Subject: Round robot vacuum cleaner, emptied from above

Hello,

We mould and assemble small household appliances for retail chains. Our customers want an entry-level round robot vacuum cleaner whose dirt bin lifts out of the top with one hand, because many buyers dislike turning a robot over. We plan 100,000 a year, at an ex-works cost of no more than 45 euros.

It works alone in flats: hard floors, short rugs, hair, door sills up to 6 mm. It has to clean along skirting boards and reach into corners. The rigid body may be 360 mm across and 90 mm high, to pass under furniture. Mass with an empty bin: 2.5 kg at most. It carries 0.2 kg of dirt, draws about 700 Pa of suction and drives at 0.25 m/s on hard floor. It must not fall down stairs, and a head-on touch of 3 N must be enough to stop it. People will pick it up by any edge.

Our chargers and service stock are built round 11.1 V lithium packs. One charge should last 1.5 hours at an average of 14 W. Our adapter gives 19 V, 0.6 A through a 5.5 x 2.1 mm plug. Our dock guides the robot with 38 kHz infrared beams and touches its underside with two contacts, 57 mm apart and about 50 mm behind the nose. The robot has to pass IEC 60335-1 and 60335-2-2. The top should match our range: gloss black with a silver accent.

Our own halls machine, press, mould, wind, weld and assemble. Regular suppliers cast, forge, cold-head, sinter, extrude, thermoform, plate, paint, cut sheet and foam, and populate boards.

Please send us a complete design.

Regards,
Product management, floor care

The designer's answer:

**What the floor and the user ask**

With a full bin the robot weighs 2.1 + 0.2 = 2.3 kg, or 23 N. I estimate 8 N on each drive wheel and 6.6 on a caster at the nose. The dirt lies near the axle, so an empty bin leaves 7 on each wheel and the caster's load as it is. The cases that size parts are a short rug, for which I allow a drag of 0.2 x 23 = 4.6 N; a 6 mm sill; and a person lifting the whole 23 N by one edge.

**Where the bin can go**

A bin that lifts straight out needs a clear shaft from the top to the floor, so it takes the middle, between the wheels. The battery lies ahead of it and the fan behind.

Putting the pack under the bin would free the front. But the pack's bay reaches z 33.6, while the well's underside now lies at 22. The top would rise from 80.3 to 91.9 mm, past the 90 allowed, or the bin would lose 12 of its 44 mm depth.

A driven roller brush would clean rugs better. Even a 30 mm roller with its housing tops out near z 34, which costs the same height, and it adds a motor, a gearbox and bearings. The 45 euros decide: a plain suction slot with a rubber scraper behind it, fed by two side brushes.

**Reaching corners with a round body**

In a square corner, a circle of 164 mm radius leaves 68 mm untouched. Each brush turns at (88, 95) from the body's centre with a reach of 76, so its tips pass 205 from the centre and cover about 42 of those 68. A 310 motor drives three 12:48 stages, 64:1. At 0.6 mN m and 73 % efficiency that gives 28 mN m at 130 rpm, or 0.37 N at the tips. The hubs are soft TPU, and their arms fold over a hem.

**Wheels that drop**

Each 64 mm wheel has a 370 motor and stages of 12:48, 12:48 and 12:40, 53:1. At 2.5 mN m and 73 % this gives 97 mN m, or 3.0 N per wheel. The pair's 6.1 N covers the rug's 4.6. The motor then runs at 4,400 rpm, which is 0.28 m/s. At stall, 0.3 N m puts 19 N on the last gear's teeth, about 14 MPa over 5.5 mm of module 0.8 at a form factor of 0.3. The axle runs in a 688 ball bearing and on a 3 mm steel pin.

The gearbox itself is the suspension arm, pivoted 68 mm ahead of the axle. Its spring pulls 0.40 N/mm x 17 mm + 1.8 N = 8.6 N, 37.5 mm above the pivot: 4.7 N at the wheel. That is less than the wheel carries, so the arm rests on a pad in normal driving. Over an edge the wheel drops 19 mm and a finger works a microswitch.

**Getting the nose over a sill**

A 22 mm roller alone needs 1.96 times its load to climb 6 mm, about 13 N. On a dusty floor the wheels can grip with perhaps 0.6 x 14 = 8.4 N. So the caster fork's cheeks are runners, 3 mm above the floor and sloped at 34 degrees. They lift the nose by the first 3 mm for about 1.1 times its load, and the roller climbs the remaining 3 for 0.94 times the load.

**Air path**

Air goes from the slot through a rubber flap into the bin, then through mesh and a pleated filter, down a duct to the fan and out of the rear vents. A 50 mm impeller at 14,800 rpm has a tip speed of 39 m/s; 700 Pa is 0.39 of the ideal 1,800. I estimate 4.9 l/s, which is 9.5 m/s in the 58 x 9 mm neck.

Foam seals lift the seated bin with 5 N. Two springy detents hold it with 7 N, little enough for one hand.

**Lid, bumper and eyes**

A push-push latch releases the lid. The 1 mm wire spring gives 0.115 N m when shut, against 0.083 from an estimated 90 g lid, and 0.039 when open, against less than 0.03.

The front half of the wall is a bumper with 3 mm of travel. Two levers push it forward with about 1 N each and work optical switches on the main board. Lugs at its ends run under the chassis, so it can carry the robot when lifted. Three infrared boards look through a dark window: they slow the robot before obstacles and receive the dock's 38 kHz beams. Three more look down for stairs, one at the nose and one ahead of each wheel.

**Making 100,000**

At an assumed 40 s a shot, 100,000 shots take 1,100 hours, so one cavity is enough for each large shell. Plastic pieces are injection moulded, mostly with 1.6 to 2 mm walls and 0.6 to 1 degree of draft. ABS serves the body. The lid and the smoked bin are PC. Vent slots are drawn straight to the rear, so one slide forms each group of seven.

Foam, mesh and small windows are die-cut. The brass dock plates are stamped, and the steel caster stem is cold-headed.

For cost, wheel and brush drives share one pinion and one cluster gear: four and six in each robot. The price is one acetal-on-acetal mesh in each brush drive; all other meshes pair acetal with nylon. Like on like wears faster; if a life test shows it, the brush drives need their pinion in acetal and the cluster gear that it drives in nylon.

**Bought parts and power**

I buy motors, bearings, pins, springy clips, latch, switches, jack and connectors. Three 18650 cells give 11.1 V x 2.2 Ah = 24.4 Wh. The fan takes about 8 W, the wheels 3, the brushes 2 and the electronics 1. The charger gives 0.5 A, reads the pack's thermistor itself and stops after 6 hours whatever the controller does, so safe charging doesn't rest on software.

**Wiring**

The main board lies flat over the battery with its plugs mostly round the edge, one plugged lead for each unit. Fan and switch leads run in forks beside the well. The key lead is 180 mm long, so it can be plugged in while the top stands beside the chassis. The pack's lead is 75 mm long, so the pack is plugged in while it lies outside its bay.

**Assembly and service**

Wheel modules, brush drives, fan and caster are built first. Caster and nozzle go into the chassis from below, and nearly everything else from above, guided by pegs and funnels. The dressed top shell goes on with eight screws from below, then the bumper with two. Battery, brushes and bin come last.

The user lifts out the filters, pulls out the caster to clear hair and changes a brush with one screw. The pack is behind two screws. To reach a wheel module, the bumper comes off before the top, because its lip covers the shell's ledge.

**Check against the brief**

- Size: met, 324.5 mm across of 360 and 80.3 high of 90. The flexible brush tips reach further.
- Mass: met on the estimate of 2.1 kg, against 2.5; to be weighed.
- Run time: met with a new pack, 24.4 / 14 = 1.7 h. It falls below 1.5 h once the pack has lost 14 % of its capacity; to last longer it needs cells above 2.2 Ah.
- Speed on hard floor: met at 11.1 V, 0.28 m/s against 0.25, even at the higher rated load; on a nearly empty pack to be tested.
- Suction of 700 Pa: to be tested. The small filter may take 200 Pa of it when clean, and the flap about 100. That leaves at most 400 at the slot while air flows; with the slot closed, as suction is usually rated, the filter takes nothing. If you need 700 in the flow, filter and fan must grow.
- Dirt, 0.2 kg: to be tested with sand, whose 0.13 litre comes up nearly to the inlet's flap even when it lies level; missed for fluff. The room under the prefilter is about 0.26 litre. Using all the height left under 90 mm would add less than a third, so I ask you: is 0.26 litre of fluff enough?
- Sills, stairs and corners: to be tested. The caster leaves little spare grip at a sill. At a square 6 mm edge the drive wheels themselves need a grip of √(32² - 26²) / 26 = 0.72, more than the 0.6 assumed on dust, and the scraper drags on the sill as well. The tyres are therefore of soft TPE, 50 Shore A, which I expect to grip a clean, dry edge with about 1. On a dusty edge, at 0.6, they still depend on their tread blocks or a run-up; their grip there and their wear have to be tested. If they slip, the blocks must be deeper, to hook the edge. Some of each corner stays unswept, about 26 mm. Along a skirting board the tips reach 88 + 76 = 164 mm from the centre line, under 2 past the body's side. Both stay open and call for longer tufts or brushes set further out.
- Head-on touch of 3 N: about 2 N by the springs; friction to be tested. Only the front half senses.
- Lifting by any edge: to be tested all round. In a bumper lug 2 mm thick, 23 N would give about 23 MPa, and a snatched lift can double that, to about the yield stress of ABS. So the lugs are 3 mm thick: 23 x (2/3)² = 10 MPa, or 20 in a snatched lift.
- Adapter and dock: met in plug, voltage and contact positions, 57 mm apart and 52 behind the nose; charging takes 12.6 x 0.5 = 6.3 W of the adapter's 11.4. Docking to be tested.
- Gloss black with silver: met, by the panels and a painted ring.
- IEC 60335: to be tested.
- 45 euros: not costed; that must come before any mould is ordered. The plain slot, brushed motors, shared gears and single-cavity moulds serve it. Weak rug cleaning is the price of the first. Pick-up from short rugs, and of hair, has to be measured; if it's too little for you, a driven roller must find its height and cost.

Your answer on fluff holds up the moulds of the bin, its filters, the top shell and the bumper, since a taller bin, which the model that follows doesn't have, changes them all.

design.py (build123d, millimetres) builds the pieces and their assembly, and ends with product, the parts list, where each made piece names the folder of its shop programs. Its other words: bodies: what moves as one, the first standing still; joins: how the copies of a body hold; joints: a tree, each at 0 in the pose drawn; stops: copies that meet at the end of a range; couples: gears, screws, belts and cables; followers: pushed along until they touch; rolls: how it runs on the floor; springs: their two ends; cables: drawn only; order: each copy with the way it comes from, and how far; show: about six seconds of the product at work; along: threaded on before the wire is fixed; limbs: a latch, tab or flap that bends as part of its piece; yearly: how many are made in a year; spec: the ratings, loads, sizes and flows of such a product; drives: what moves each axis; tools: tool points with their payload. Part 1 of 4:

FILE: design.py
"""Round robot vacuum cleaner with a top-loading bin. +y is forward, toward the bumper."""

import functools
from math import acos, asin, atan2, cos, degrees, hypot, pi, radians, sin, sqrt, tan

from build123d import *


# Moulding and fastening
WALL, THIN = 2.0, 1.6
DRAFT, RIB_DRAFT = 1.0, 0.6
PLAY = 0.15
BOSS_D, PILOT_D, CLEAR_D = 5.8, 2.3, 3.2  # for 2.9 tapping screws
SMALL_BOSS_D, SMALL_PILOT_D, SMALL_CLEAR_D = 4.4, 1.75, 2.5  # for 2.2 tapping screws
SLIP, RUN = 0.06, 0.12  # play of steel pins in plastic, seated and running
# A pressed pin is knurled only at the end that goes in last, so its knurl passes no running bore.
PRESS, KNURL_PRESS = 0.02, 0.01  # pressed pins and shafts are drawn plain; their knurls stand 0.15 proud and bite
LEAD_IN, PEG_D, EDGE_R = 0.3, 2.2, 0.8  # chamfer at a bore's mouth, locating pegs, blend of the edges in view
BOARD_T, FOAM_T = 1.6, 3.0

# Skin
BODY_R, SEAM_Z, WALL_FLARE = 159.9, 22.0, 0.6
SHOULDER_Z, SHOULDER_R = 73.6, 11.0
PANEL_R, RIM_Z, TOP_Z, DECK_Z = 139.0, 77.0, 79.0, 74.5
PLATE_Z = DECK_Z - WALL
CROWN_R, CROWN_BLEND = 122.0, 100.0
SHELL_END_Y = -2.5
LEDGE_R, LEDGE_Z, SKID_Z, SKID_ANGLES = 148.5, 71.2, 72.65, (6, 40, 75)  # under the bumper's lip
RING_Y, RING_R, RING_W, RING_Z = -6.0, 101.5, 5.5, 79.6
LENS_Y, LENS_R = 232.0, 157.0
GUTTER_W, GUTTER_Z, GUTTER_END_X = 4.2, 73.5, 56.0  # inside the ring, under the lid's rim
RING_PEG_ANGLES, RING_PEG_D = (-150, -90, -30, 30, 150), 2.2
PAD_ANGLES, PAD_H, PAD_TEETH, PAD_PITCH = (-59.5, 0, 59.5), 0.7, 5, 5.0
PAD_TIP_R, PAD_VALLEY_R, PAD_ROOT_ANGLE = 155.5, 143.5, 14.0
VENT_ANGLE, VENT_SLOTS, VENT_PITCH, VENT_W, VENT_JOG = 36.5, 7, 8.3, 4.3, 2.0
VENT_Z = (31.0, 43.5, 48.5, 62.0)
PORT_ANGLE, PORT_W, PORT_Z = 72.7, 26.0, 53.0
PORT_PLATE_R, PORT_WING = 153.0, 3.0
ROCKER_Z, JACK_Z = 43.4, 29.6
KEY_Y, KEY_DEPTH, KEYS = 90.0, 10.0, ((-22.2, 13.0), (0.0, 17.6), (22.2, 13.0))
LAMPS, LAMP_D = ((-7.0, 99.6), (7.0, 99.6)), 2.6
PIPE_COLLAR_D, PIPE_Z, MAT_T = 4.4, 69.2, 0.7
KEY_BOARD, KEY_BOARD_Z, KEY_SWITCH_H = (-30.0, 30.0, 81.0, 114.0), 67.5, 5.0  # top face
KEY_WEB, KEY_SCREWS = 1.8, ((-22.0, 106.0), (22.0, 106.0))

# Lid
LID_GAP, LID_T, LID_RIM_Z, LID_CROWN, LID_CHAMFER, LID_OPEN = 2.0, 2.5, 76.0, 1.0, 0.8, 68.0
HINGE_Y, HINGE_Z, HINGE_PIN_D, HINGE_PIN_L = 87.5, 68.0, 3.0, 35.0
ARM_X, ARM_W, ARM_R, ARM_EYE_D = 45.5, 7.0, 27.0, 7.0
ARM_T, SPOKE_LEAD = 8.0, 1.8  # an arm's depth, and how far its stop face lies ahead of the hinge
SLOT_W, SLOT_Y = 9.5, (58.0, 76.0)
HINGE_PIN_X, HINGE_LUGS, HINGE_SCREW_X, HINGE_SCREW_Y = 32.5, ((35.5, 41.7), (61.8, 69.4)), (36.7, 66.6), 92.0
HINGE_PLAY, HINGE_GRIP, FLANGE_D = 0.25, 0.04, 10.0  # of the lid's eyes on the pins, of the screws' flanges on the pins
LID_WIRE, LID_COIL_D, LID_COILS, LID_PITCH, LID_LEG, LID_PRELOAD = 1.0, 5.0, 10, 1.05, 12.0, 35
LATCH_Y, LATCH_POCKET, LATCH_FLOOR_Z = -72.0, (20.6, 9.0), 63.0
LATCH_BODY, LATCH_SEAT_Z, LATCH_LOCKED, LATCH_STROKE = (12.0, 5.4), 71.0, 3.0, 4.5

# Bin and its well
BIN_Y, WELL_HALF, WELL_CORNER, BIN_DRAFT = -20.0, (72.0, 47.0), 11.0, 1.5
RELIEF_X, RELIEF_HALF, RELIEF_Z = 79.7, 29.5, 50.5
WELL_FLOOR_Z = SEAM_Z + WALL
BIN_Z, BIN_BAND_Z, BIN_RIM_Z = WELL_FLOOR_Z + 2.2, 64.4, 70.0
COVER_Z, COVER_SKIRT_Z, COVER_GAP, BIN_GAP = 74.0, 68.5, 1.0, 2.7
RECESS, RECESS_Z = (-55.0, 55.0, -47.4, 12.0), 67.4
RECESS_NOTCH, SCOOP_DEPTH = (41.5, 50.0, 9.0, 16.0), 0.7
THUMB = ((-18.0, -67.0), (-13.5, -59.5), (13.5, -59.5), (18.0, -67.0))
HANDLE_HALF, HANDLE_BAR, HANDLE_T, HANDLE_REACH = 50.5, 9.8, 5.0, 40.5
HANDLE_Y, HANDLE_Z, HANDLE_LUG_W, HANDLE_OPEN = -35.5, 70.4, 4.6, 150.4
FORK_SLOT, FORK_TOOTH, FORK_STEP = 3.85, (1.2, 3.0), (8.5, 0.2)  # from the handle's pivot: slot's end, tooth (width, tip), step (place, depth)
HANDLE_LEG_X = HANDLE_HALF - HANDLE_BAR / 2
COVER_HINGE_X, KNUCKLE_D, KNUCKLE_HALF, COVER_HINGE_HALF = -75.0, 5.0, 11.0, 22.5
BIN_PIN_D, PIN_WAY_D = 2.0, 2.5
CATCH_HALF, CATCH_Z, CATCH_DEPTH = 13.0, 54.5, 1.2
DETENT_X, DETENT_Z, DETENT_W, DETENT_NOSE, DETENT_BITE, DETENT_POCKET_X, GUIDE_X = 70.4, 40.0, 10.0, 1.5, 0.5, 75.5, 52.0
BIN_KEY_X, BIN_KEY_H, BIN_KEY_Z = 25.0, 1.8, 38.0
INLET_Y, INLET, CHIMNEY_Z, FLAP_LAND = 8.0, (58.0, 9.0), 46.0, 3.2
OUTLET_Y, OUTLET, SEAL_W = -59.2, (74.0, 4.6), 3.5
FILTER_HALF, FILTER_Y, FILTER_GAP = 40.0, (-56.5, -49.5), 1.85
SIEVE_RIDGE, SIEVE_SLOPE, SIEVE_LEGS, SIEVE_HALF, SIEVE_RIB_X = (-34.0, 63.0), 36.5, (54.8, 34.5), 67.3, 26.0
MESH_T, FLAP_T = 0.5, 0.5

# Bumper
BUMPER_OUT, BUMPER_SUNK, BUMPER_Z, BUMPER_LIP_R, BUMPER_END_Y, BUMPER_TRAVEL = 1.8, 1.8, 17.8, 144.5, 3.0, 3.0
BUMPER_T, TONGUE_X, TONGUE_W, SLEEVE_Y, SLEEVE_D = 2.5, 55.0, 14.0, 130.0, 6.0
END_LUG_X, END_LUG_Y, END_LUG_ROOM, END_LUG_T = 147.0, (5.0, 25.0), 4.2, 3.0
PANE_Z, PANE_T, PANE_SUNK, PANE_ANGLE = (51.5, 62.0), 1.5, 1.0, 118.0  # the infrared window
CUSHION_Z, CUSHION_T, CUSHION_ANGLE = (24.0, 34.0), 1.5, 140.0
LEVER_AT, LEVER_Z, LEVER_H, LEVER_POST_D, LEVER_TIP_D = (24.0, 136.0), 48.0, 7.0, 5.6, 4.0
LEVER_TIP_X, LEVER_TAIL, LEVER_T, LEVER_SEAT_X, LEVER_SEAT_Y = 72.0, 40.0, 2.6, 38.5, 120.0
LEVER_SPRING = {"wire": 0.45, "outer": 5.0, "active_coils": 9, "free_length": 21.5}

# Chassis
FLOOR_Z, FLOOR_R, CHASSIS_R, FLOOR_T = 10.0, 146.0, 154.0, 3.0
BED_Z = FLOOR_Z + FLOOR_T
RIBS_X, RIBS_Y, RIB_H, RIB_ANGLES = 76.0, (-20.0, -31.0, -42.0), 7.0, (31.0, 39.0, 47.0)
BULWARK_Y, BULWARK_Z, BULWARK_GAPS = -18.0, 64.0, ((50.0, 82.0, 125.0, 150.0, 43.0), (130.0, 150.0, 48.0, 69.0, SEAM_Z))
SEAM_GUIDE_ANGLES, SEAM_GUIDE_H = (15.0, 55.0, 86.0), 8.0
EXHAUST_WALL, EXHAUST_Z = ((44.0, -72.5), (96.0, -76.0), (113.0, -91.0)), 62.0
PILLARS, PILLAR_Z, PILLAR_D = ((42.0, 108.0), (89.0, 10.0), (108.0, -66.0), (58.0, -122.0)), 60.0, 11.2
BAY, PLUG_BAY, BAY_Z, PLUG_WINDOW = (-35.1, 35.1, 32.7, 90.3), (-53.0, -30.0, 52.0, 90.3), 31.6, (9.0, 28.0)
DOOR_T, DOOR_EAR, DOOR_SCREWS = 1.8, 5.6, ((45.0, 80.0), (-45.0, 43.0))
CUP_D, CUP_DEPTH, CUP_T = 6.2, 2.4, 1.6  # sinks a screw's head in the underside
PACK, LEAD_Y = (69.0, 56.4, 19.5), 83.0  # three 18650 cells
MAIN_BOARD, MAIN_BOARD_Z, MAIN_SCREWS = (-60.0, 60.0, 33.0, 101.0), 39.0, ((31.0, 38.0), (31.0, 84.0))
MAIN_TONGUE = (32.0, 104.5)
WIRE_WAY_X, WIRE_WAY_Z, WIRE_CLIPS_Y = 79.2, 17.5, (-36.0, 0.0)
BOARD_RESTS = ((55.5, 44.0), (49.0, 66.0))
CLIFFS, CLIFF_BOARD, CLIFF_SCREW_X = ((0.0, 139.0), (114.0, 73.0), (-114.0, 73.0)), (29.0, 12.0), 11.2
CLIFF_LENS, CLIFF_POCKET, CLIFF_APERTURE = (5.2, 1.6), (1.1, 7.5, 4.6), (1.5, 4.7, 4.0)  # from x, to x, width
CLIFF_WINDOW, CLIFF_WINDOW_X = (5.6, 7.0, 1.0), 3.5
# Three sensor boards look through the bumper, ahead and to each side
EYE_ANGLES, EYE_R, EYE_BOARD, EYE_Z = (180.0, 129.0, -129.0), 147.4, (-12.0, 12.0, 52.5, 69.0), 57.5
EYE_LENS_X, EYE_WALL_X, EYE_HALF, EYE_H = 7.4, 4.0, 10.2, 7.0
DOCK_AT, DOCK, DOCK_T, DOCK_TAB_W, DOCK_TAB_L = (28.5, 112.0), (10.0, 16.0), 0.3, 4.0, 3.5
NOZZLE_Z, NOZZLE_FRONT, NOZZLE_TAPER, NOZZLE_SCREWS = 7.0, 29.0, 5.0, ((-46.0, 17.0), (46.0, 17.0), (0.0, -12.5))
SCRAPER_PATH, SCRAPER_T, SCRAPER_HEAD, SCRAPER_Z = ((-60.0, 22.0), (-44.0, -5.0), (44.0, -5.0), (60.0, 22.0)), 1.2, (3.6, 1.2), 0.6

# Caster
CASTER_Y, SOCKET_D, SOCKET_Z, STEM_BOSS_D, STEM_BOSS_Z = 112.0, 38.0, 32.0, 9.2, 50.0
FORK_D, FORK_Z, ROLLER_D, ROLLER_W, TRAIL = 36.0, (13.2, 31.0), 22.0, 13.0, 7.0
STEM_D, STEM_Z, ROLLER_PIN_D, RUNNER_Z, RUNNER_Y = 4.0, 23.0, 3.0, 3.0, (-9.5, 3.0)
THRUST_D, NOTCH_W, NOTCH_Z, NOTCH_DRAFT = 6.4, 16.0, 19.0, 5.0  # the fork's thrust land and the notch in its skirt

# Motors and gears
MOTOR_D, MOTOR_370_L, MOTOR_310_L, MOTOR_HOLES, SHAFT_D, MOTOR_BOSS = 24.4, 30.8, 18.5, 17.0, 2.0, (6.4, 1.7)
FINE, COARSE, PINION_N, WHEEL_N, OUTPUT_N, SHIFT, BACKLASH = 0.5, 0.8, 12, 48, 40, 0.25, 0.24
FINE_STEP, COARSE_STEP = FINE * (PINION_N + WHEEL_N) / 2, COARSE * (PINION_N + OUTPUT_N) / 2
GEAR_W, CLUSTER_L, PINION_L, GEAR_PIN_D = 3.0, 7.2, 4.4, 2.0
WHEEL_SHAFT_L, BRUSH_SHAFT_L, FAN_SHAFT_L = 6.8, 7.5, 10.5  # a pinion is pressed on until it is flush with the shaft's end

# Wheel modules (in a gearbox x runs forward from the axle, y up and z outward)
AXLE_Y, TYRE_D, TYRE_W, HUB_D, TREADS, TREAD_H = -12.0, 64.0, 14.0, 55.0, 24, 1.8
AXLE_Z, GEARBOX_X, TYRE_GAP = TYRE_D / 2, 118.0, 1.0
SECOND_AT, FIRST_AT, MOTOR_AT = COARSE_STEP, COARSE_STEP + FINE_STEP, COARSE_STEP + 2 * FINE_STEP
CASE_HALF, CASE_FRONT, CASE_Z, CASE_COVER_T = 19.2, 72.0, 16.5, 1.8
CASE_SCREWS = ((16.0, 15.9), (16.0, -15.9), (61.0, 2.0))
GEAR_PIN_L, SHORT_PIN_L, AXLE_PIN_L, PIVOT_PIN_L = 20.0, 16.0, 14.0, 35.0
PIVOT_AT, PIVOT_D, DROP = (68.0, -5.0), 3.0, 16.0
PIVOT_BOSS_D, PIVOT_BOSS_X, PIVOT_HEAD, E_CLIP = 6.6, (111.6, 144.0), (5.0, 1.0), (2.3, 6.0, 0.6)  # E-clip DIN 6799: groove, outside, thickness
FIRST_Z, SECOND_Z, OUTPUT_Z = 2.6, 6.3, (10.0, 15.5)
BEARING, BEARING_Z, HEX_AF, HEX_Z = (8.0, 10.6, 16.0, 5.0), -3.0, 6.8, -10.0  # ball bearing 688
HORN_X, HORN_W, HORN_T, HORN_EYE_Y, FINGER_AT, FINGER_D = 62.0, 6.0, 3.0, 32.5, (65.0, 27.3), 4.0
HOUSING_T, HOUSING_ROOF_Z, HUMP_Z = 1.8, 52.4, 65.5
TYRE_ROOM, GEARBOX_ROOM = (101.0, 119.0, -46.0, 22.0), (116.6, 139.4, -33.2, 61.6)
HOUSING_SCREWS, HOUSING_PEGS = ((94.6, -30.0), (129.0, -39.5), (104.5, 59.0)), ((88.6, -30.0), (98.5, 59.0))
ARM_SPRING = {"wire": 0.7, "outer": 6.0, "active_coils": 40, "free_length": 38.0, "fitted_length": 52.0, "initial_tension": 1.8}
SWITCH, SWITCH_X, SWITCH_HOLES, PLUNGER_X = (12.8, 6.5, 5.8), 125.3, 6.5, 127.9
PLUNGER_OUT, PLUNGER_STROKE, PLUNGER_PUSHED = 3.3, 3.0, 2.0

# Side brushes (in a gearbox x runs from the brush between the two cluster gears)
BRUSH_AT, BRUSH_HEADING, BRUSH_REACH, TUFT_D, TUFT_DROOP = (88.0, 95.0), 220.0, 76.0, 2.6, 7.0
BRUSH_CASE_R, BRUSH_CASE_Z, BRUSH_COVER_T = 15.0, (20.3, 36.6), 1.8
BRUSH_EARS = ((-13.9, 13.9), (-13.9, -13.9), (31.5, 0.0))
BRUSH_GEAR_Z, BRUSH_FLOAT, BRUSH_RECESS = 22.5, 0.2, (37.0, 2.6)
BRUSH_LOW_Z = BRUSH_GEAR_Z + CLUSTER_L  # gears that overlap without meshing lie 1.2 apart
BRUSH_HIGH_Z = BRUSH_LOW_Z + CLUSTER_L - GEAR_W
BRUSH_SHAFT_D, BRUSH_HEX_AF, BRUSH_HEX_Z, BRUSH_HUB_D, BRUSH_HUB_Z = 6.0, 4.6, (9.4, 14.0), 19.0, (6.2, 12.0)

# Fan
FAN_Y, EYE_D, IMPELLER_D, BLADES, IMPELLER_Z = -110.0, 24.0, 50.0, 9, (22.5, 30.5, 32.0)
SCROLL_R, SCROLL_SHIFT, SCROLL_Z, FAN_MOTOR_Z = 33.3, 6.0, 33.0, 37.3
DUCT = ((41.0, -53.0, 4), (41.0, -68.0, 8), (14.0, -133.0, 12))
DUCT_Z, DUCT_SCREWS = BED_Z + 2.1, ((42.0, -82.0), (40.0, -132.0))
SCROLL_SCREWS, SCROLL_PEGS = ((35.9, 0.0), (28.5, 28.5), (-35.9, 0.0), (-28.5, -28.5)), ((34.5, -12.0), (-34.5, 12.0))

# JST PH and XH connectors (a series: pitch, end wall, reach before and behind the pins, height; a header: series, pins, x, y, angle)
SERIES, PLUG_OUT = {"PH": (2.0, 1.95, 1.7, 2.8, 6.0), "XH": (2.5, 2.45, 2.35, 3.4, 7.0)}, 2.0
SOCKETS = {
    "port": ("XH", 4, 46.0, 38.5, 0), "fan": ("XH", 2, -20.0, 38.0, 0), "keys": ("PH", 5, 0.0, 37.5, 0),
    "front cliff": ("PH", 4, -7.0, 99.0, 0), "dock": ("PH", 2, 8.0, 99.0, 0), "front wall": ("PH", 5, 0.0, 92.0, 0),
    "right wheel": ("PH", 6, 55.5, 56.0, 90), "right wall": ("PH", 5, 55.5, 70.2, 90),
    "right cliff": ("PH", 4, 55.5, 82.5, 90), "right brush": ("PH", 2, 55.5, 94.5, 90),
    "left wheel": ("PH", 6, -55.5, 56.0, 270), "left wall": ("PH", 5, -55.5, 70.2, 270),
    "left cliff": ("PH", 4, -55.5, 82.5, 270), "left brush": ("PH", 2, -55.5, 94.5, 270),
}
# on the boards' backs
PACK_SOCKET, KEY_SOCKET = ("XH", 3, -39.5, 72.0, 90), ("PH", 5, 0.0, 83.5, 0)
CLIFF_SOCKET, EYE_SOCKET = ("PH", 4, 0.0, -3.8, 0), ("PH", 5, 0.0, 65.5, 0)

SIDES = (1, -1)  # right, left


# Sketches and features that all pieces use


def pairs(points):
    """Each point and its mirror image across the centre line."""
    return [(side * x, y) for x, y in points for side in SIDES]


def polar(r, angle, centre=(0, 0)):
    return centre[0] + r * cos(radians(angle)), centre[1] + r * sin(radians(angle))


def slab(x0, x1, y0, y1, r=0.0, out=0.0):
    """A rectangle with corners of radius r, grown all round by out."""
    w, h = abs(x1 - x0) + 2 * out, abs(y1 - y0) + 2 * out
    with BuildSketch() as sketch, Locations(((x0 + x1) / 2, (y0 + y1) / 2)):
        RectangleRounded(w, h, r + out) if r and r + out > 0 else Rectangle(w, h)
    return sketch.sketch


def pads(points, w, h, r=0.0):
    with BuildSketch() as sketch, Locations(*points):
        RectangleRounded(w, h, r) if r else Rectangle(w, h)
    return sketch.sketch


def discs(points, d):
    with BuildSketch() as sketch, Locations(*points):
        Circle(d / 2)
    return sketch.sketch


def disc(d, at=(0, 0)):
    return discs([at], d)


def hexagon(across_flats):
    with BuildSketch() as sketch:
        RegularPolygon(across_flats / 2, 6, major_radius=False)
    return sketch.sketch


def outline(*corners):
    """A polygon; a third number rounds that corner."""
    area = sum(a[0] * b[1] - b[0] * a[1] for a, b in zip(corners, corners[1:] + corners[:1]))
    with BuildSketch() as sketch:
        Polygon(*[c[:2] for c in (corners if area > 0 else corners[::-1])], align=None)
        for x, y, r in (c for c in corners if len(c) > 2):
            fillet(sketch.vertices().sort_by_distance((x, y, 0))[0], r)
    return sketch.sketch


def strip(path, width):
    """A band with round ends along a polyline."""
    return Sketch([Face(Wire.make_polygon(path, close=False).offset_2d(width / 2))])


def prism(sketch, wide, narrow, draft=0.0):
    """A sketch extruded along z from the level wide to the level narrow, losing size by the draft."""
    faces = [face if face.normal_at().Z > 0 else -face for face in sketch.faces()]
    with BuildPart() as solid:
        extrude(faces, amount=abs(narrow - wide), dir=(0, 0, 1), taper=draft)
    return Pos(0, 0, wide) * (solid.part if narrow > wide else solid.part.mirror(Plane.XY))


def across_x(sketch, x0, x1):
    """A sketch in (y, z), extruded from x0 to x1."""
    return Plane.YZ * prism(sketch, x0, x1)


def across_y(sketch, y0, y1):
    """A sketch in (x, z), extruded from y0 to y1."""
    return Plane.XZ * prism(sketch, -y0, -y1)


def turned(*corners):
    """A section in (r, z), revolved about z; its seam lies at the front."""
    with BuildPart() as solid:
        revolve(Plane.YZ * outline(*corners), Axis.Z)
    return solid.part


def grow(sketch, wide, narrow, draft=0.0):
    add(prism(sketch, wide, narrow, draft))


def sink(sketch, wide, narrow, draft=0.0):
    add(prism(sketch, wide, narrow, draft), mode=Mode.SUBTRACT)


def take(*solids):
    add(list(solids), mode=Mode.SUBTRACT)


def bosses(points, root, tip, depth, d=BOSS_D, pilot=PILOT_D):
    """Screw bosses from the level root to the level tip, with their pilot holes and lead-ins."""
    way = 1 if tip > root else -1
    grow(discs(points, d + 2 * abs(tip - root) * tan(radians(RIB_DRAFT))), root, tip, RIB_DRAFT)
    pilots(points, tip, tip - way * depth, pilot)


def pilots(points, mouth, floor, d=PILOT_D):
    way = 1 if floor > mouth else -1
    taper = abs(floor - mouth) * tan(radians(RIB_DRAFT)) / 2
    hole = turned((0, mouth), (d / 2 + 0.3, mouth), (d / 2 + taper, mouth + way * 0.3), (d / 2 - taper, floor), (0, floor))
    take(*[Pos(x, y) * hole for x, y in points])


def pin_seats(points, mouth, floor, d):
    """Blind holes that hold the ends of steel pins."""
    sink(discs(points, d + SLIP + 2 * abs(floor - mouth) * tan(radians(RIB_DRAFT))), mouth, floor, RIB_DRAFT)


def bore(d, length):
    """A hole from z = 0 up to length, with a lead-in at z = 0."""
    return turned((0, 0), (d / 2 + LEAD_IN, 0), (d / 2, LEAD_IN), (d / 2, length), (0, length))


def pin_hole(d, mouth, end):
    """A hole with a lead-in from the point mouth to the point end."""
    way = Vector(end) - Vector(mouth)
    return Plane(mouth, z_dir=way) * bore(d, way.length)


def pegs(points, root, seat):
    """Posts up to the level seat, each with a pointed peg that locates the piece laid on them."""
    r = PEG_D / 2
    grow(discs(points, PEG_D + 1.4), root, seat, RIB_DRAFT)
    add([Pos(x, y, seat) * turned((0, 0), (r, 0), (r - 0.02, WALL), (r - 0.5, WALL + 1), (0, WALL + 1)) for x, y in points])


def funnels(points, floor, mouth):
    """Sockets with a conical mouth, which find and centre screw bosses."""
    r, knee = BOSS_D / 2 + PLAY, floor + 0.4 * (mouth - floor)
    take(*[Pos(x, y) * turned((0, floor), (r, floor), (r, knee), (r + 0.6 * abs(mouth - knee), mouth), (0, mouth)) for x, y in points])


def teeth(module, count, shift):
    """An involute gear of 20 degrees pressure angle, with a tooth on +x."""
    pitch = module * count / 2
    base, root, tip = pitch * cos(radians(20)), pitch - module * (1.25 - shift), pitch + module * (1 + shift)
    involute = lambda r: tan(acos(base / r)) - acos(base / r)
    thickness = module * (pi / 2 + 2 * shift * tan(radians(20)) - BACKLASH / 2)
    half = lambda r: degrees(thickness / 2 / pitch + involute(pitch) - involute(max(r, base)))
    start = max(root, base)
    radii, edges = (start, (start + tip) / 2, tip), []
    for k in range(count):
        up, down = ([polar(r, k * 360 / count + way * half(r)) for r in radii] for way in (-1, 1))
        gap = [polar(root, k * 360 / count + half(root)), polar(root, (k + 1) * 360 / count - half(root))]
        if root < base:
            gap = [down[0], *gap, polar(base, (k + 1) * 360 / count - half(base))]
        edges += [Edge.make_three_point_arc(*up), Edge.make_line(up[2], down[2]), Edge.make_three_point_arc(*down[::-1])]
        edges += [Edge.make_line(a, b) for a, b in zip(gap, gap[1:])]
    return Sketch([Face(Wire(edges))])


def in_mesh(angle, count, direction, other):
    """The angle of a gear of `other` teeth that lies in `direction` from a gear of `count` teeth at `angle`."""
    return direction + 180 - 180 / other - (angle - direction) * count / other


# Top shell, panels and ring


def skin_r(z, out=0.0):
    return BODY_R + out + (SHOULDER_Z - z) * tan(radians(WALL_FLARE))


@functools.cache
def drum(out=0.0, bottom=SEAM_Z, sunk=0.0):
    """The body's wall and shoulder as a solid, grown by out, with the shoulder lowered by sunk."""
    slope = (RIM_Z - SHOULDER_Z) / (BODY_R - PANEL_R)
    corner, inner = SHOULDER_Z - sunk + out * (1 - slope), PANEL_R - 10
    top = corner + slope * (BODY_R + out - inner)
    return turned((0, bottom), (skin_r(bottom, out), bottom), (skin_r(corner, out), corner, SHOULDER_R + out), (inner, top), (0, top))


SHELL_END = Plane((0, SHELL_END_Y, SEAM_Z), (1, 0, 0), (0, cos(radians(DRAFT)), sin(radians(DRAFT))))


def facing(angle):
    """A frame at the body's centre whose -y points at the wall, that angle from the rear toward the right."""
    return Rot(0, 0, angle)


def bin_plan(inset):
    (x, y) = WELL_HALF
    return slab(-x, x, BIN_Y - y, BIN_Y + y, WELL_CORNER, -inset)


def inlet_plan(out):
    return slab(-INLET[0] / 2, INLET[0] / 2, INLET_Y - INLET[1] / 2, INLET_Y + INLET[1] / 2, 3, out)


def outlet_plan(out):
    return slab(-OUTLET[0] / 2, OUTLET[0] / 2, OUTLET_Y - OUTLET[1] / 2, OUTLET_Y + OUTLET[1] / 2, 1, out)


def both_hands(solid):
    return [solid, solid.mirror(Plane.YZ)]


def well(out, top):
    """The bin's well with its two finger reliefs and the pockets of the detents and the latch, grown by out."""
    w, depth = LATCH_POCKET
    with BuildPart() as room:
        grow(bin_plan(-out), top, WELL_FLOOR_Z - out, BIN_DRAFT)
        grow(slab(-RELIEF_X, RELIEF_X, BIN_Y - RELIEF_HALF, BIN_Y + RELIEF_HALF, 6, out), top, RELIEF_Z - out, RIB_DRAFT)
        grow(
            slab(-DETENT_POCKET_X, DETENT_POCKET_X, BIN_Y - DETENT_W / 2 - 3, BIN_Y + DETENT_W / 2 + 3, 1, out), RELIEF_Z, WELL_FLOOR_Z - out,
            RIB_DRAFT
        )
        grow(slab(-w / 2, w / 2, LATCH_Y - depth / 2, LATCH_Y + depth, 1, out), top, LATCH_FLOOR_Z - out, DRAFT)
    return room.part


def detent():
    """A springy tab on the well's floor. Its nose holds the bin down on the seals and lets go at about 7 N"""
    x, z, nose = DETENT_X, DETENT_Z, DETENT_X - DETENT_NOSE
    section = outline(
        (x, WELL_FLOOR_Z), (x + THIN + 0.2, WELL_FLOOR_Z), (x + THIN - 0.1, z + 3), (x + 0.2, z + 3), (nose, z + 0.4), (nose, z),
        (x + 0.16, z - DETENT_NOSE - 0.16)
    )
    return across_y(section, BIN_Y - DETENT_W, BIN_Y + DETENT_W) & prism(pads([(x, BIN_Y)], 10, DETENT_W + 0.2), WELL_FLOOR_Z, z + 4, RIB_DRAFT)


def detent_window():
    """The opening in the floor through which the mould forms the underside of the nose."""
    return prism(slab(DETENT_X - DETENT_NOSE - 0.6, DETENT_X, BIN_Y - DETENT_W / 2 - 0.6, BIN_Y + DETENT_W / 2 + 0.6), SEAM_Z - 1, WELL_FLOOR_Z)


def bin_guide(end):
    """A rib with a lead-in on the well's front (1) or rear (-1) wall"""
    y = lambda z, gap: BIN_Y + end * (WELL_HALF[1] - BIN_GAP - (BIN_BAND_Z - z) * tan(radians(BIN_DRAFT)) + gap)
    section = outline(
        (y(WELL_FLOOR_Z, 0.3), WELL_FLOOR_Z), (y(DETENT_Z, 0.3), DETENT_Z), (y(RELIEF_Z, 3), RELIEF_Z), (y(WELL_FLOOR_Z, 3), WELL_FLOOR_Z)
    )
    return across_x(section, 0, BODY_R) & prism(pads([(GUIDE_X, BIN_Y)], 1.9, BODY_R), WELL_FLOOR_Z, RELIEF_Z, RIB_DRAFT)


def bin_key(end, x, width, near, far, low, high):
    """A rib along the bin's front (1) or rear (-1) wall, from near to far off its face, that widens from the level high to the level low."""
    y = lambda z, gap: BIN_Y + end * (WELL_HALF[1] - BIN_GAP - (BIN_BAND_Z - z) * tan(radians(BIN_DRAFT)) + gap)
    section = outline((y(low, near), low), (y(high, near), high), (y(high, far), high), (y(low, far), low))
    return across_x(section, 0, BODY_R) & prism(pads([(x, BIN_Y)], width, BODY_R), low, high, RIB_DRAFT)


def gutter_plan(out):
    """The channel into which the lid's rim dips when it is pushed."""
    outer, centre = RING_R - RING_W - 0.5, (0, RING_Y)
    return disc(2 * (outer + out), centre) - disc(2 * (outer - GUTTER_W - out), centre) - slab(-GUTTER_END_X + out, GUTTER_END_X - out, 0, BODY_R)


def vent_slots(side):
    """Evenly spaced along the wall, and drawn straight to the rear."""
    low, below, above, high = VENT_Z
    x = lambda arc: side * BODY_R * sin(radians(VENT_ANGLE) + arc / BODY_R)
    flank = lambda arc: [(x(arc), high, 1.1), (x(arc), above, 3), (x(arc - VENT_JOG), below, 3), (x(arc - VENT_JOG), low, 1.1)]
    middles = [(k - (VENT_SLOTS - 1) / 2) * VENT_PITCH for k in range(VENT_SLOTS)]
    return [across_y(outline(*flank(arc - VENT_W / 2), *flank(arc + VENT_W / 2)[::-1]), -BODY_R, -100) for arc in middles]


def port_notch():
    return facing(PORT_ANGLE) * prism(slab(-PORT_W / 2, PORT_W / 2, -BODY_R - 4, -BODY_R + 5, out=0.5), SEAM_Z - 1, PORT_Z, RIB_DRAFT)


def toothed_pad(angle):
    """One of the three raised pads on the shoulder."""
    tips = [(k - (PAD_TEETH - 1) / 2) * PAD_PITCH for k in range(PAD_TEETH)]
    corners = [polar(PANEL_R - 1, angle - 90 - PAD_ROOT_ANGLE)]
    for tip in tips:
        corners += [(*polar(PAD_TIP_R, angle - 90 + tip), 1.0), (*polar(PAD_VALLEY_R, angle - 90 + tip + PAD_PITCH / 2), 1.0)]
    corners[-1] = polar(PANEL_R - 1, angle - 90 + PAD_ROOT_ANGLE)
    return prism(outline(*corners), SHOULDER_Z - 4, TOP_Z) & drum(PAD_H)


RING_PEGS = [polar(RING_R - RING_W / 2, angle, (0, RING_Y)) for angle in RING_PEG_ANGLES]
HINGE_SCREWS = pairs([(x, HINGE_SCREW_Y) for x in HINGE_SCREW_X])
HINGE_SEAT_Z = HINGE_Z - HINGE_PIN_D / 2 + HINGE_GRIP


def end_edges(part, end, beyond):
    """The edges of the end faces in that plane whose middle passes the test beyond."""
    on_end = lambda edge: all(abs(end.to_local_coords(edge @ t).Z) < 0.01 for t in (0, 0.5, 1))
    return [edge for edge in part.edges() if on_end(edge) and (edge @ 0.5).Z > SEAM_Z + 1 and beyond(edge @ 0.5)]


def make_top_shell():
    rim, under = PANEL_R + PLAY + 1.8, LEDGE_Z - WALL
    with BuildPart() as shell:
        # rear wall and shoulder
        add([drum(), *[toothed_pad(angle) for angle in PAD_ANGLES]])
        split(bisect_by=SHELL_END, keep=Keep.BOTTOM)
        fillet(end_edges(shell, SHELL_END, lambda p: abs(p.X) > PANEL_R - 10), EDGE_R)
        room = drum(-WALL, SEAM_Z - 1)
        take(
            room.split(SHELL_END.offset(-WALL), Keep.BOTTOM) - prism(disc(2 * rim), PLATE_Z, TOP_Z + 1),
            room & prism(disc(4 * BODY_R), SEAM_Z - 2, under)
        )
        # front rim, and the ledge with the skids that carry the bumper's lip
        ledge = turned((rim - WALL, under), (LEDGE_R, under), (LEDGE_R, LEDGE_Z), (rim, LEDGE_Z), (rim - 0.1, RIM_Z - 0.4), (rim - WALL, RIM_Z - 0.4))
        add(ledge.split(SHELL_END.offset(-WALL), Keep.TOP))
        for angle in SKID_ANGLES:
            add(both_hands(Rot(0, 0, angle) * prism(slab(LEDGE_R - 3.2, LEDGE_R - 0.2, -3, 3), LEDGE_Z, SKID_Z - 0.5 * sin(radians(angle)))))
        # deck, with the recess for the top panel
        grow(disc(2 * rim - 1), PLATE_Z, DECK_Z)
        sink(disc(2 * (PANEL_R + PLAY)), DECK_Z, TOP_Z + 1)
        grow(gutter_plan(WALL - 0.2), PLATE_Z, GUTTER_Z - WALL)
        # bin well: openings for the necks of nozzle and duct, latch hole, detents, guides and the four ribs that the bin stands on
        add(well(WALL, PLATE_Z + 0.5))
        take(well(0, DECK_Z))
        deck = shell.faces().filter_by(Plane.XY).filter_by_position(Axis.Z, DECK_Z, DECK_Z)[0]
        fillet(deck.inner_wires()[0].edges().filter_by(lambda edge: (edge @ 0.5).Y > BIN_Y - WELL_HALF[1] - 0.1), EDGE_R)
        sink(gutter_plan(0), DECK_Z, GUTTER_Z)
        sink(inlet_plan(SEAL_W + 0.4) + outlet_plan(SEAL_W + 0.4), SEAM_Z - 1, WELL_FLOOR_Z + 1)
        take(*both_hands(detent_window()))
        add([solid for part in (detent(), bin_guide(1), bin_guide(-1)) for solid in both_hands(part)])
        # a bin put in the wrong way round lands with its ribs on these two stops, 12 proud, and keeps the lid open
        add(both_hands(bin_key(1, BIN_KEY_X, 5, 0.5, 3, WELL_FLOOR_Z, BIN_KEY_Z)))
        sink(pads([(0, LATCH_Y)], LATCH_BODY[0] + 0.2, LATCH_BODY[1] + 0.2), LATCH_FLOOR_Z - WALL - 1, LATCH_FLOOR_Z + 1)
        grow(pads(pairs([(56, BIN_Y - 32), (56, BIN_Y + 32)]), 12, THIN), WELL_FLOOR_Z, BIN_Z)
        # vents and the notch for the switch panel
        take(*vent_slots(1), *vent_slots(-1), port_notch())
        # openings in the deck: lid arms, keys, lamps, ring pegs
        holes = pads(pairs([(ARM_X, sum(SLOT_Y) / 2)]), SLOT_W, SLOT_Y[1] - SLOT_Y[0], 0.5) + discs(RING_PEGS, RING_PEG_D + 0.2)
        holes += [pads([(x, KEY_Y)], w + 2 * KEY_WEB, KEY_DEPTH + 2 * KEY_WEB, 3) for x, w in KEYS]
        sink(holes + discs(LAMPS, LAMP_D + 1), PLATE_Z - 1, DECK_Z + 1)
        # ribs that take the open lid's stop to the lugs
        inner, outer, front = ARM_X - SLOT_W / 2 - 1.5, ARM_X + SLOT_W / 2 + 1.5, HINGE_Y - 2.5
        for path in ([(inner, SLOT_Y[0] - 6), (inner, front)], [(outer, SLOT_Y[0] - 6), (outer, SLOT_Y[1] - 2), (HINGE_LUGS[1][0] + 2, front)]):
            add(both_hands(prism(strip(path, 1.8), PLATE_Z, HINGE_Z + 0.5, RIB_DRAFT)))
        # hinge lugs: two flange screws clamp each pin in its notches, between their blind end and the key board
        for lug in HINGE_LUGS:
            grow(pads(pairs([(sum(lug) / 2, HINGE_Y)]), lug[1] - lug[0], 6.4), PLATE_Z, HINGE_SEAT_Z, RIB_DRAFT)
        bosses(HINGE_SCREWS, PLATE_Z, HINGE_SEAT_Z, 7.0)
        notch = disc(HINGE_PIN_D + SLIP, (HINGE_Y, HINGE_Z - SLIP / 2)) + pads([(HINGE_Y, HINGE_Z - SLIP / 2 - 1)], HINGE_PIN_D + SLIP, 2)
        take(*[across_x(notch, side * HINGE_PIN_X, side * (HINGE_PIN_X + HINGE_PIN_L + 0.1)) for side in SIDES])
        # bosses for the key board and the case screws
        bosses(KEY_SCREWS, PLATE_Z, KEY_BOARD_Z, 5.8, SMALL_BOSS_D, SMALL_PILOT_D)
        bosses(pairs(PILLARS), PLATE_Z, PILLAR_Z - 1, 12.5)
    return shell.part


def ring_plan(inset):
    return disc(2 * (RING_R - inset), (0, RING_Y)) - disc(2 * (LENS_R + inset), (0, LENS_Y))


def crown(drop):
    return turned(
        (0, DECK_Z - 1), (PANEL_R + 1, DECK_Z - 1), (PANEL_R + 1, RIM_Z - 0.1 - drop), (CROWN_R, TOP_Z - drop, CROWN_BLEND), (0, TOP_Z - drop)
    )


def panel_plan(inset):
    return disc(2 * (PANEL_R - inset)) - disc(2 * (RING_R + PLAY + inset), (0, RING_Y)) - disc(2 * (LENS_R + PLAY + inset), (0, LENS_Y))


def lens_plan(inset):
    return disc(2 * (PANEL_R - inset)) & disc(2 * (LENS_R - PLAY - inset), (0, LENS_Y))


def crowned(plan):
    """A crowned panel on a low skirt."""
    with BuildPart() as panel:
        add(prism(plan(0), DECK_Z, TOP_Z + 1, DRAFT) & crown(0))
        take(prism(plan(THIN), DECK_Z, TOP_Z, DRAFT) & crown(WALL))
    return panel.part


def make_top_panel():
    with BuildPart() as panel:
        add(crowned(panel_plan))
        # a rib that bears on the deck
        add(prism((disc(243.2) - disc(240.8)) & panel_plan(THIN - 0.5), DECK_Z, TOP_Z - 1))
    return panel.part


def make_control_panel():
    with BuildPart() as panel:
        add(crowned(lens_plan))
        sink(discs(LAMPS, LAMP_D + 0.3) + [pads([(x, KEY_Y)], w + 0.6, KEY_DEPTH + 0.6, 2.3) for x, w in KEYS], TOP_Z - WALL - 0.5, TOP_Z + 1)
    return panel.part


def make_keypad():
    mat = lambda inset: slab(-33, 33, KEY_Y - 8.5, KEY_Y + 14, 3, -inset)
    with BuildPart() as keypad:
        # a thin mat, with a rim that the control panel holds down
        grow(mat(0), DECK_Z, TOP_Z - WALL)
        sink(mat(1.5), DECK_Z + MAT_T, TOP_Z)
        for x, w in KEYS:
            grow(pads([(x, KEY_Y)], w, KEY_DEPTH, 2), DECK_Z, TOP_Z + 0.7, DRAFT)
        fillet(keypad.edges().group_by(Axis.Z)[-1], 0.5)
        sink(discs(LAMPS, LAMP_D + 0.3), DECK_Z, TOP_Z)
        grow(discs([(x, KEY_Y) for x, _ in KEYS], 4), DECK_Z, KEY_BOARD_Z + KEY_SWITCH_H + 0.25)
    return keypad.part


def make_light_pipe():
    """A clear rod from a lamp to the control panel's face; the panel holds its collar down on the keypad."""
    r, collar, seat, under = LAMP_D / 2, PIPE_COLLAR_D / 2, DECK_Z + MAT_T, TOP_Z - WALL
    with BuildPart() as pipe:
        add(turned(
            (0, PIPE_Z), (r - 0.15, PIPE_Z), (r, seat), (collar, seat), (collar, under), (r, under), (r - 0.05, TOP_Z, LEAD_IN), (0, TOP_Z)
        ))
    return pipe.part


def bevelled_disc(y, r, way):
    """A disc with the ring's bevelled top edge (way 1), or the hole that has such an edge (way -1)."""
    return Pos(0, y) * turned((0, DECK_Z), (r, DECK_Z), (r - way * 0.1, RING_Z - 0.6, 1.0), (r - way * 2.1, RING_Z + 0.6), (0, RING_Z + 0.6))


def make_ring():
    with BuildPart() as ring:
        add(bevelled_disc(RING_Y, RING_R, 1) - bevelled_disc(LENS_Y, LENS_R, -1))
        take(bevelled_disc(RING_Y, RING_R - RING_W, -1) - bevelled_disc(LENS_Y, LENS_R + RING_W, 1))
        split(bisect_by=Plane.XY.offset(RING_Z), keep=Keep.BOTTOM)
        # cored from below, with five pegs
        take(prism(ring_plan(1.5), DECK_Z, DECK_Z + 3, DRAFT) - prism(ring_plan(RING_W - 1.55), DECK_Z + 3, DECK_Z, DRAFT))
        grow(discs(RING_PEGS, RING_W - 2), DECK_Z + 3.2, DECK_Z, DRAFT)
        grow(discs(RING_PEGS, RING_PEG_D), DECK_Z, PLATE_Z, DRAFT)
    return ring.part


PORT_PLACE = facing(PORT_ANGLE) * Pos(0, -PORT_PLATE_R, 0) * Rot(90, 0, 0)  # y up, z out of the wall


def make_switch_panel():
    """A recessed tray for the rocker and the jack; its back plate slides down into two grooves."""
    half, top = PORT_W / 2, PORT_Z - PLAY
    with BuildPart() as panel:
        grow(slab(-half - PORT_WING, half + PORT_WING, SEAM_Z, top, 0.5), 0, THIN)
        grow(slab(-half, half, SEAM_Z, top, 0.5), THIN, BODY_R - PORT_PLATE_R - 0.4, DRAFT)
        sink(slab(-half, half, SEAM_Z, top, 2, -1.3), BODY_R - PORT_PLATE_R, THIN, DRAFT)
        sink(pads([(0, ROCKER_Z)], 19.1, 12.8) + disc(8.2, (0, JACK_Z)), -1, THIN + 1)  # rocker 19 x 13, jack M8
    return panel.part


# Lid, drawn shut

LID_PLACE = Pos(0, HINGE_Y, HINGE_Z) * Rot(-LID_OPEN, 0, 0) * Pos(0, -HINGE_Y, -HINGE_Z)
# The open lid rests with its spokes against the front ends of the deck's slots.
STOP_REACH, STOP_RISE = HINGE_Y - SLOT_Y[1], PLATE_Z - HINGE_Z
SPOKE_RISE = degrees(atan2(STOP_RISE, STOP_REACH) - asin(SPOKE_LEAD / hypot(STOP_REACH, STOP_RISE)))
STRIKER_Z, FOOT_Y = LATCH_SEAT_Z - LATCH_LOCKED, HINGE_Y - ARM_R + ARM_T + 3.2
# A push on the shut lid takes it this much further, to the end of the latch's stroke; its rim is then 0.7 above the gutter's floor.
LID_PUSH = degrees(atan2(LATCH_STROKE - LATCH_LOCKED, HINGE_Y - LATCH_Y))


def gooseneck(inset=0.0):
    """A hinge arm in (y, z): a spoke from the eye, an arc about the hinge and a foot under the lid; with an inset, its pocket."""
    hinge, under = (HINGE_Y, HINGE_Z), TOP_Z - 1
    lead, trail, outer, inner = SPOKE_LEAD - inset, SPOKE_LEAD - ARM_T + inset, ARM_R - inset, ARM_R - ARM_T + inset
    spoke = Pos(*hinge) * Rot(0, 0, 180 + LID_OPEN - SPOKE_RISE)  # x along the spoke, y toward its trailing edge
    root = [(4.5, -lead), (4.5, -lead + 1.6), (9, -trail)] if inset else [(0, -lead), (0, 0), (-0.9, ARM_EYE_D / 2 - 0.2), (9, -trail)]
    with BuildSketch() as bow:
        add(outline(*root, (40, -trail), (40, -40), (-9, -40), (-9, -inner + 5), (inner / 2, -inner / 2), (inner / 2, -lead)) & disc(2 * outer))
        add(disc(2 * inner) & slab(-40, 40, -40, -lead), mode=Mode.SUBTRACT)
        for x, y, r in ((outer, -trail, ARM_T + 3 - inset), (inner, -lead, 3 + inset)):
            fillet(bow.vertices().sort_by_distance((x, y, 0))[0], r)
    arm = (spoke * bow.sketch) & slab(0, HINGE_Y + 10, 0, LID_RIM_Z - 1.5 if inset else under)
    rear, front, knee = HINGE_Y - ARM_R, HINGE_Y - ARM_R + ARM_T, LID_RIM_Z - 4
    foot = outline((rear - 3, under), (rear + 0.6, knee), (front, knee), (FOOT_Y, LID_RIM_Z), (FOOT_Y + 0.8, LID_RIM_Z + 0.8), (FOOT_Y + 0.8, under))
    return arm if inset else arm + foot + disc(ARM_EYE_D, hinge)


def corner_relief(side):
    """Ahead of each arm the lid's edge is relieved straight across, so that the arm's slide can form it"""
    section = outline((FOOT_Y, LID_RIM_Z), (HINGE_Y, LID_RIM_Z), (HINGE_Y, LID_RIM_Z + 1), (FOOT_Y + 1, LID_RIM_Z + 1))
    return across_x(section, side * (ARM_X - ARM_W / 2 - 0.1), side * RING_R)


def dome(drop):
    r = RING_R - RING_W
    ball = (r * r + LID_CROWN**2) / 2 / LID_CROWN
    with BuildPart() as solid:
        with BuildSketch(Plane.YZ):
            with BuildLine():
                arc = RadiusArc((0, TOP_Z + 0.3 + LID_CROWN - drop), (r, TOP_Z + 0.3 - drop), ball)
                Polyline(arc @ 1, (r, DECK_Z), (0, DECK_Z), arc @ 0)
            make_face()
        revolve(axis=Axis.Z)
    return Pos(0, RING_Y) * solid.part


def make_lid():
    inset = RING_W + LID_GAP
    with BuildPart() as lid:
        add(prism(ring_plan(inset), LID_RIM_Z, TOP_Z + 2, DRAFT) & dome(0))
        fillet([edge for edge in lid.edges() if edge.bounding_box().min.Z > TOP_Z and edge.length > 97], 0.8)
        take(prism(ring_plan(inset + WALL), LID_RIM_Z, TOP_Z, DRAFT) & dome(LID_T))
        # a chamfer under the front edge lets it pass over the ring
        take(Pos(0, LENS_Y) * prism(disc(2 * (LENS_R + inset + LID_CHAMFER)), LID_RIM_Z, LID_RIM_Z + 2 * LID_CHAMFER, 45))
        for side in SIDES:
            sides = prism(pads([(side * ARM_X, HINGE_Y - 15)], ARM_W + 0.2, 60), TOP_Z, HINGE_Z - ARM_R, RIB_DRAFT)
            add(across_x(gooseneck(), side * (ARM_X - ARM_W), side * (ARM_X + ARM_W)) & sides)
            take(across_x(gooseneck(2.5), side * (ARM_X + 0.7), side * (ARM_X + ARM_W)), corner_relief(side))
        take(across_x(disc(HINGE_PIN_D + HINGE_PLAY, (HINGE_Y, HINGE_Z)), -60, 60))
        # the latch's arrow-headed striker
        half = [(0.6, STRIKER_Z), (1.9, STRIKER_Z + 1.4), (1.9, STRIKER_Z + 2), (1.2, STRIKER_Z + 2.5), (2.0, LID_RIM_Z), (2.6, TOP_Z - 1)]
        add(across_y(outline(*half, *[(-x, z) for x, z in half[::-1]]), LATCH_Y - 1.5, LATCH_Y + 1.5))
    return lid.part


# The lid spring's coil lies on the right-hand pin. One leg bears under the deck, the other hooks under the spoke.
LID_COIL_X, LID_BEND_R, LID_HOOK = ARM_X + ARM_W / 2 + 1.0, 2.0, 4.0


def leg_slope(offset, length):
    """The angle of a leg that leaves the coil's top and ends that far above the hinge's axis."""
    return degrees(asin(offset / hypot(length, LID_COIL_D / 2)) - atan2(LID_COIL_D / 2, length))


LID_FIXED_LEG = leg_slope(STOP_RISE - LID_WIRE / 2, LID_LEG)
LID_WIND = 360 * LID_COILS - SPOKE_RISE - leg_slope(SPOKE_LEAD - ARM_T - LID_WIRE / 2, LID_LEG + LID_BEND_R) - LID_FIXED_LEG
LID_COIL_L = LID_PITCH * LID_WIND / 360
LID_SPRING_PLACE = Pos(LID_COIL_X + LID_COIL_L, HINGE_Y, HINGE_Z) * Rot(LID_FIXED_LEG, 0, 0)


def lid_spring_ends():
    """Along the wire: the fixed leg's tip, the coil's start and end, the hook's corner and tip."""
    r, turn = LID_COIL_D / 2, Rot(LID_WIND, 0, 0)
    moving = [
        (turn * Pos(x, y, r)).position
        for x, y in ((-LID_COIL_L, 0), (-LID_COIL_L, -LID_LEG - LID_BEND_R), (-LID_COIL_L - LID_BEND_R - LID_HOOK, -LID_LEG - LID_BEND_R))
    ]
    return [Vector(0, LID_LEG, r), Vector(0, 0, r), *moving]


def make_lid_spring():
    tip, start, end, corner, hook = lid_spring_ends()
    with BuildPart() as spring:
        add(across_x(disc(LID_COIL_D + LID_WIRE + 0.04) - disc(LID_COIL_D - LID_WIRE - 0.04), -LID_COIL_L - LID_WIRE / 2 - 0.02, LID_WIRE / 2 + 0.02))
        for points in ((start, tip), (end, corner, hook)):
            with BuildLine():
                if len(points) > 2:
                    FilletPolyline(*points, radius=LID_BEND_R)
                else:
                    Line(*points)
            with BuildSketch(Plane(points[0], z_dir=points[1] - points[0])):
                Circle(LID_WIRE / 2)
            sweep()
    return spring.part

def make_latch():
    """Bought push-push latch: a head in the pocket and a body that snaps through its floor.
    Pushed in, its plunger locks on a heart cam and closes its jaws on the striker; a second push lets go."""
    w, d = LATCH_BODY
    under = LATCH_FLOOR_Z - WALL - 0.05
    with BuildPart() as latch:
        grow(pads([(0, 0)], w, d), LATCH_FLOOR_Z, LATCH_FLOOR_Z - 12)
        grow(pads([(0, 0)], LATCH_POCKET[0] - 1.4, LATCH_POCKET[1] - 1.4, 0.8), LATCH_FLOOR_Z, LATCH_SEAT_Z - 0.5)
        add([across_y(outline((side * w / 2, under), (side * (w / 2 + 0.5), under), (side * w / 2, under - 3)), -1.5, 1.5) for side in SIDES])
        sink(pads([(0, 0)], 9.6, 3.8), LATCH_SEAT_Z, LATCH_FLOOR_Z - LATCH_STROKE)
    return latch.part


def make_latch_plunger():
    with BuildPart() as plunger:
        grow(pads([(0, 0)], 9.4, 3.6), LATCH_FLOOR_Z, LATCH_SEAT_Z)
        jaw = [(2.4, LATCH_SEAT_Z), (4.6, LATCH_SEAT_Z), (4.4, DECK_Z - 0.2), (2.1, DECK_Z - 0.2), (2.1, DECK_Z - 1.1), (2.8, DECK_Z - 1.1)]
        add([across_y(outline(*[(side * x, z) for x, z in jaw]), -1.8, 1.8) for side in SIDES])
    return plunger.part


# Bumper

SLEEVES = pairs([(TONGUE_X, SLEEVE_Y)])
TONGUE_Z = BUMPER_Z + WALL
SLEEVE_Z, SLEEVE_TOP_Z = BUMPER_Z - 1.4, TONGUE_Z + 0.9
BUMPER_END = Plane((0, BUMPER_END_Y, BUMPER_Z), z_dir=(0, cos(radians(RIB_DRAFT)), -sin(radians(RIB_DRAFT))))


def tongue_top(root=BODY_R - 10):
    """All that lies under the upper face of a tongue or lug, which has draft from y = root toward the rear."""
    fall = lambda y: TONGUE_Z - (root - y) * tan(radians(RIB_DRAFT))
    return across_x(outline((-20, 0), (BODY_R + 10, 0), (BODY_R + 10, fall(BODY_R + 10)), (-20, fall(-20))), -BODY_R - 10, BODY_R + 10)


def pane(thickness, out=0.0):
    """The band of the infrared window, standing on the floor of its recess and grown by out; its ends are cut along y."""
    (low, high), floor = PANE_Z, lambda z: skin_r(z, BUMPER_OUT - PANE_SUNK)
    half = BODY_R * sin(radians(PANE_ANGLE / 2)) + out
    band = turned(*[(floor(z) + t, z) for z, t in ((low - out, 0), (low - out, thickness), (high + out, thickness), (high + out, 0))])
    return band & prism(slab(-half, half, 0, 2 * BODY_R), 0, TOP_Z)


def eye_opening(angle):
    """The opening before a sensor board, drawn straight to the front."""
    x = [BODY_R * sin(radians(angle) + way * (EYE_HALF + 2) / BODY_R) for way in SIDES]
    return across_y(slab(*x, EYE_Z - EYE_H / 2, EYE_Z + EYE_H / 2 - 0.5, 1), 0, 2 * BODY_R) - drum(BUMPER_OUT - BUMPER_T - 0.2, BUMPER_Z, BUMPER_SUNK)


def make_bumper():
    skin = lambda sunk: drum(BUMPER_OUT - sunk, BUMPER_Z - sunk, BUMPER_SUNK)
    with BuildPart() as bumper:
        add(skin(0))
        sink(disc(2 * BUMPER_LIP_R), BUMPER_Z, TOP_Z + 2)
        fillet(bumper.edges().sort_by(Axis.Z)[-1], EDGE_R)
        split(bisect_by=BUMPER_END, keep=Keep.TOP)
        fillet(end_edges(bumper, BUMPER_END, lambda p: abs(p.X) > BUMPER_LIP_R + 2), EDGE_R / 2)
        take(skin(BUMPER_T))
        # two slotted tongues, whose slots' ends are the stops
        wall = disc(2 * skin_r(BUMPER_Z, BUMPER_OUT - 1))
        tongues = pads(pairs([(TONGUE_X, SLEEVE_Y + 13.5)]), TONGUE_W, 40, 5) & wall
        slots = [strip([(x, y + PLAY), (x, y + BUMPER_TRAVEL - PLAY)], SLEEVE_D + 2 * PLAY) for x, y in SLEEVES]
        add(prism(tongues - slots, BUMPER_Z, TONGUE_Z + 1) & tongue_top())
        # a lug at each end runs under a shelf of the chassis: it keeps the bumper level, and bears the robot lifted by its sides
        lug = slab(END_LUG_X, BODY_R + 10, *END_LUG_Y, 3) & wall
        add(both_hands(prism(lug, TONGUE_Z - END_LUG_T, TONGUE_Z + 1) & tongue_top(END_LUG_Y[1])))
        # recess for the infrared window, with an opening before each sensor board
        take(pane(2 * PANE_SUNK, PLAY), *[eye_opening(angle) for angle in EYE_ANGLES])
    return bumper.part


def make_bumper_window():
    """Black to the eye and clear to infrared"""
    with BuildPart() as window:
        add(pane(PANE_T))
    return window.part


def make_bumper_sleeve():
    with BuildPart() as sleeve:
        grow(disc(SLEEVE_D + 5), SLEEVE_Z, BUMPER_Z - PLAY)
        grow(disc(SLEEVE_D), BUMPER_Z - PLAY, SLEEVE_TOP_Z)
        sink(disc(CLEAR_D), SLEEVE_Z, SLEEVE_TOP_Z)
    return sleeve.part


def make_cushion():
    low, high = CUSHION_Z
    inner = lambda z: skin_r(z, BUMPER_OUT)
    section = outline((inner(low), low), (inner(low) + CUSHION_T, low, 0.8), (inner(high) + CUSHION_T, high, 0.8), (inner(high), high))
    with BuildPart() as cushion:
        revolve(Rot(0, 0, 90 - CUSHION_ANGLE / 2) * (Plane.XZ * section), Axis.Z, CUSHION_ANGLE)
    return cushion.part


LEVER_TIP_R = skin_r(LEVER_Z + LEVER_H / 2, BUMPER_OUT - BUMPER_T) - LEVER_TIP_D / 2
LEVER_TIP = (LEVER_TIP_X - LEVER_AT[0], sqrt(LEVER_TIP_R**2 - LEVER_TIP_X**2) - LEVER_AT[1])
LEVER_SPRING["fitted_length"] = round(LEVER_AT[1] - LEVER_T / 2 - LEVER_SEAT_Y, 2)


def make_bumper_lever():
    """A bell crank, the same on both faces so that it serves both sides: its tip follows the bumper, its vane the optical switch."""
    seat = LEVER_SEAT_X - LEVER_AT[0]
    plan = disc(LEVER_POST_D + 3.6) + strip([(0, 0), (seat + 8, 0), LEVER_TIP], LEVER_T) + disc(LEVER_TIP_D, LEVER_TIP)
    plan += [
        strip([(0, 0), (0, -LEVER_TAIL + 17), (-4.8, -LEVER_TAIL + 10), (-4.8, -LEVER_TAIL)], 2.0),
        slab(-4.8, 1, -LEVER_TAIL - 0.7, -LEVER_TAIL + 0.7)
    ]
    with BuildPart() as lever:
        for side in SIDES:
            grow(plan - disc(LEVER_POST_D + PLAY), 0, side * LEVER_H / 2, RIB_DRAFT)
        add(Pos(seat, -LEVER_T / 2) * Rot(90, 0, 0) * prism(disc(3.7), -0.3, 2.5, 10))
    return lever.part


# Bin

BIN_FLOOR_Z = BIN_Z + THIN
BIN_SIDE_X = WELL_HALF[0] - BIN_GAP
# The cover swings right round, until its top meets the bin's lower edge.
BIN_FOOT = (-BIN_SIDE_X + (BIN_BAND_Z - BIN_Z) * tan(radians(BIN_DRAFT)) - COVER_HINGE_X, BIN_Z - COVER_SKIRT_Z)
COVER_OPEN = round(360 + degrees(atan2(BIN_FOOT[1], BIN_FOOT[0]) - asin((COVER_Z - COVER_SKIRT_Z) / hypot(*BIN_FOOT))), 1)
BRACKET_Z = (COVER_SKIRT_Z - 3.2, COVER_SKIRT_Z - 0.3)
CATCH_X = WELL_HALF[0] - COVER_GAP - 1.4  # the catch's inner face


def chimney(out):
    return prism(inlet_plan(out + 0.4), BIN_Z, CHIMNEY_Z, DRAFT)


def knuckle_hole(end):
    mouth, inner = ((COVER_HINGE_X, BIN_Y + end * half, COVER_SKIRT_Z) for half in (COVER_HINGE_HALF, KNUCKLE_HALF))
    return pin_hole(BIN_PIN_D - KNURL_PRESS, mouth, inner)
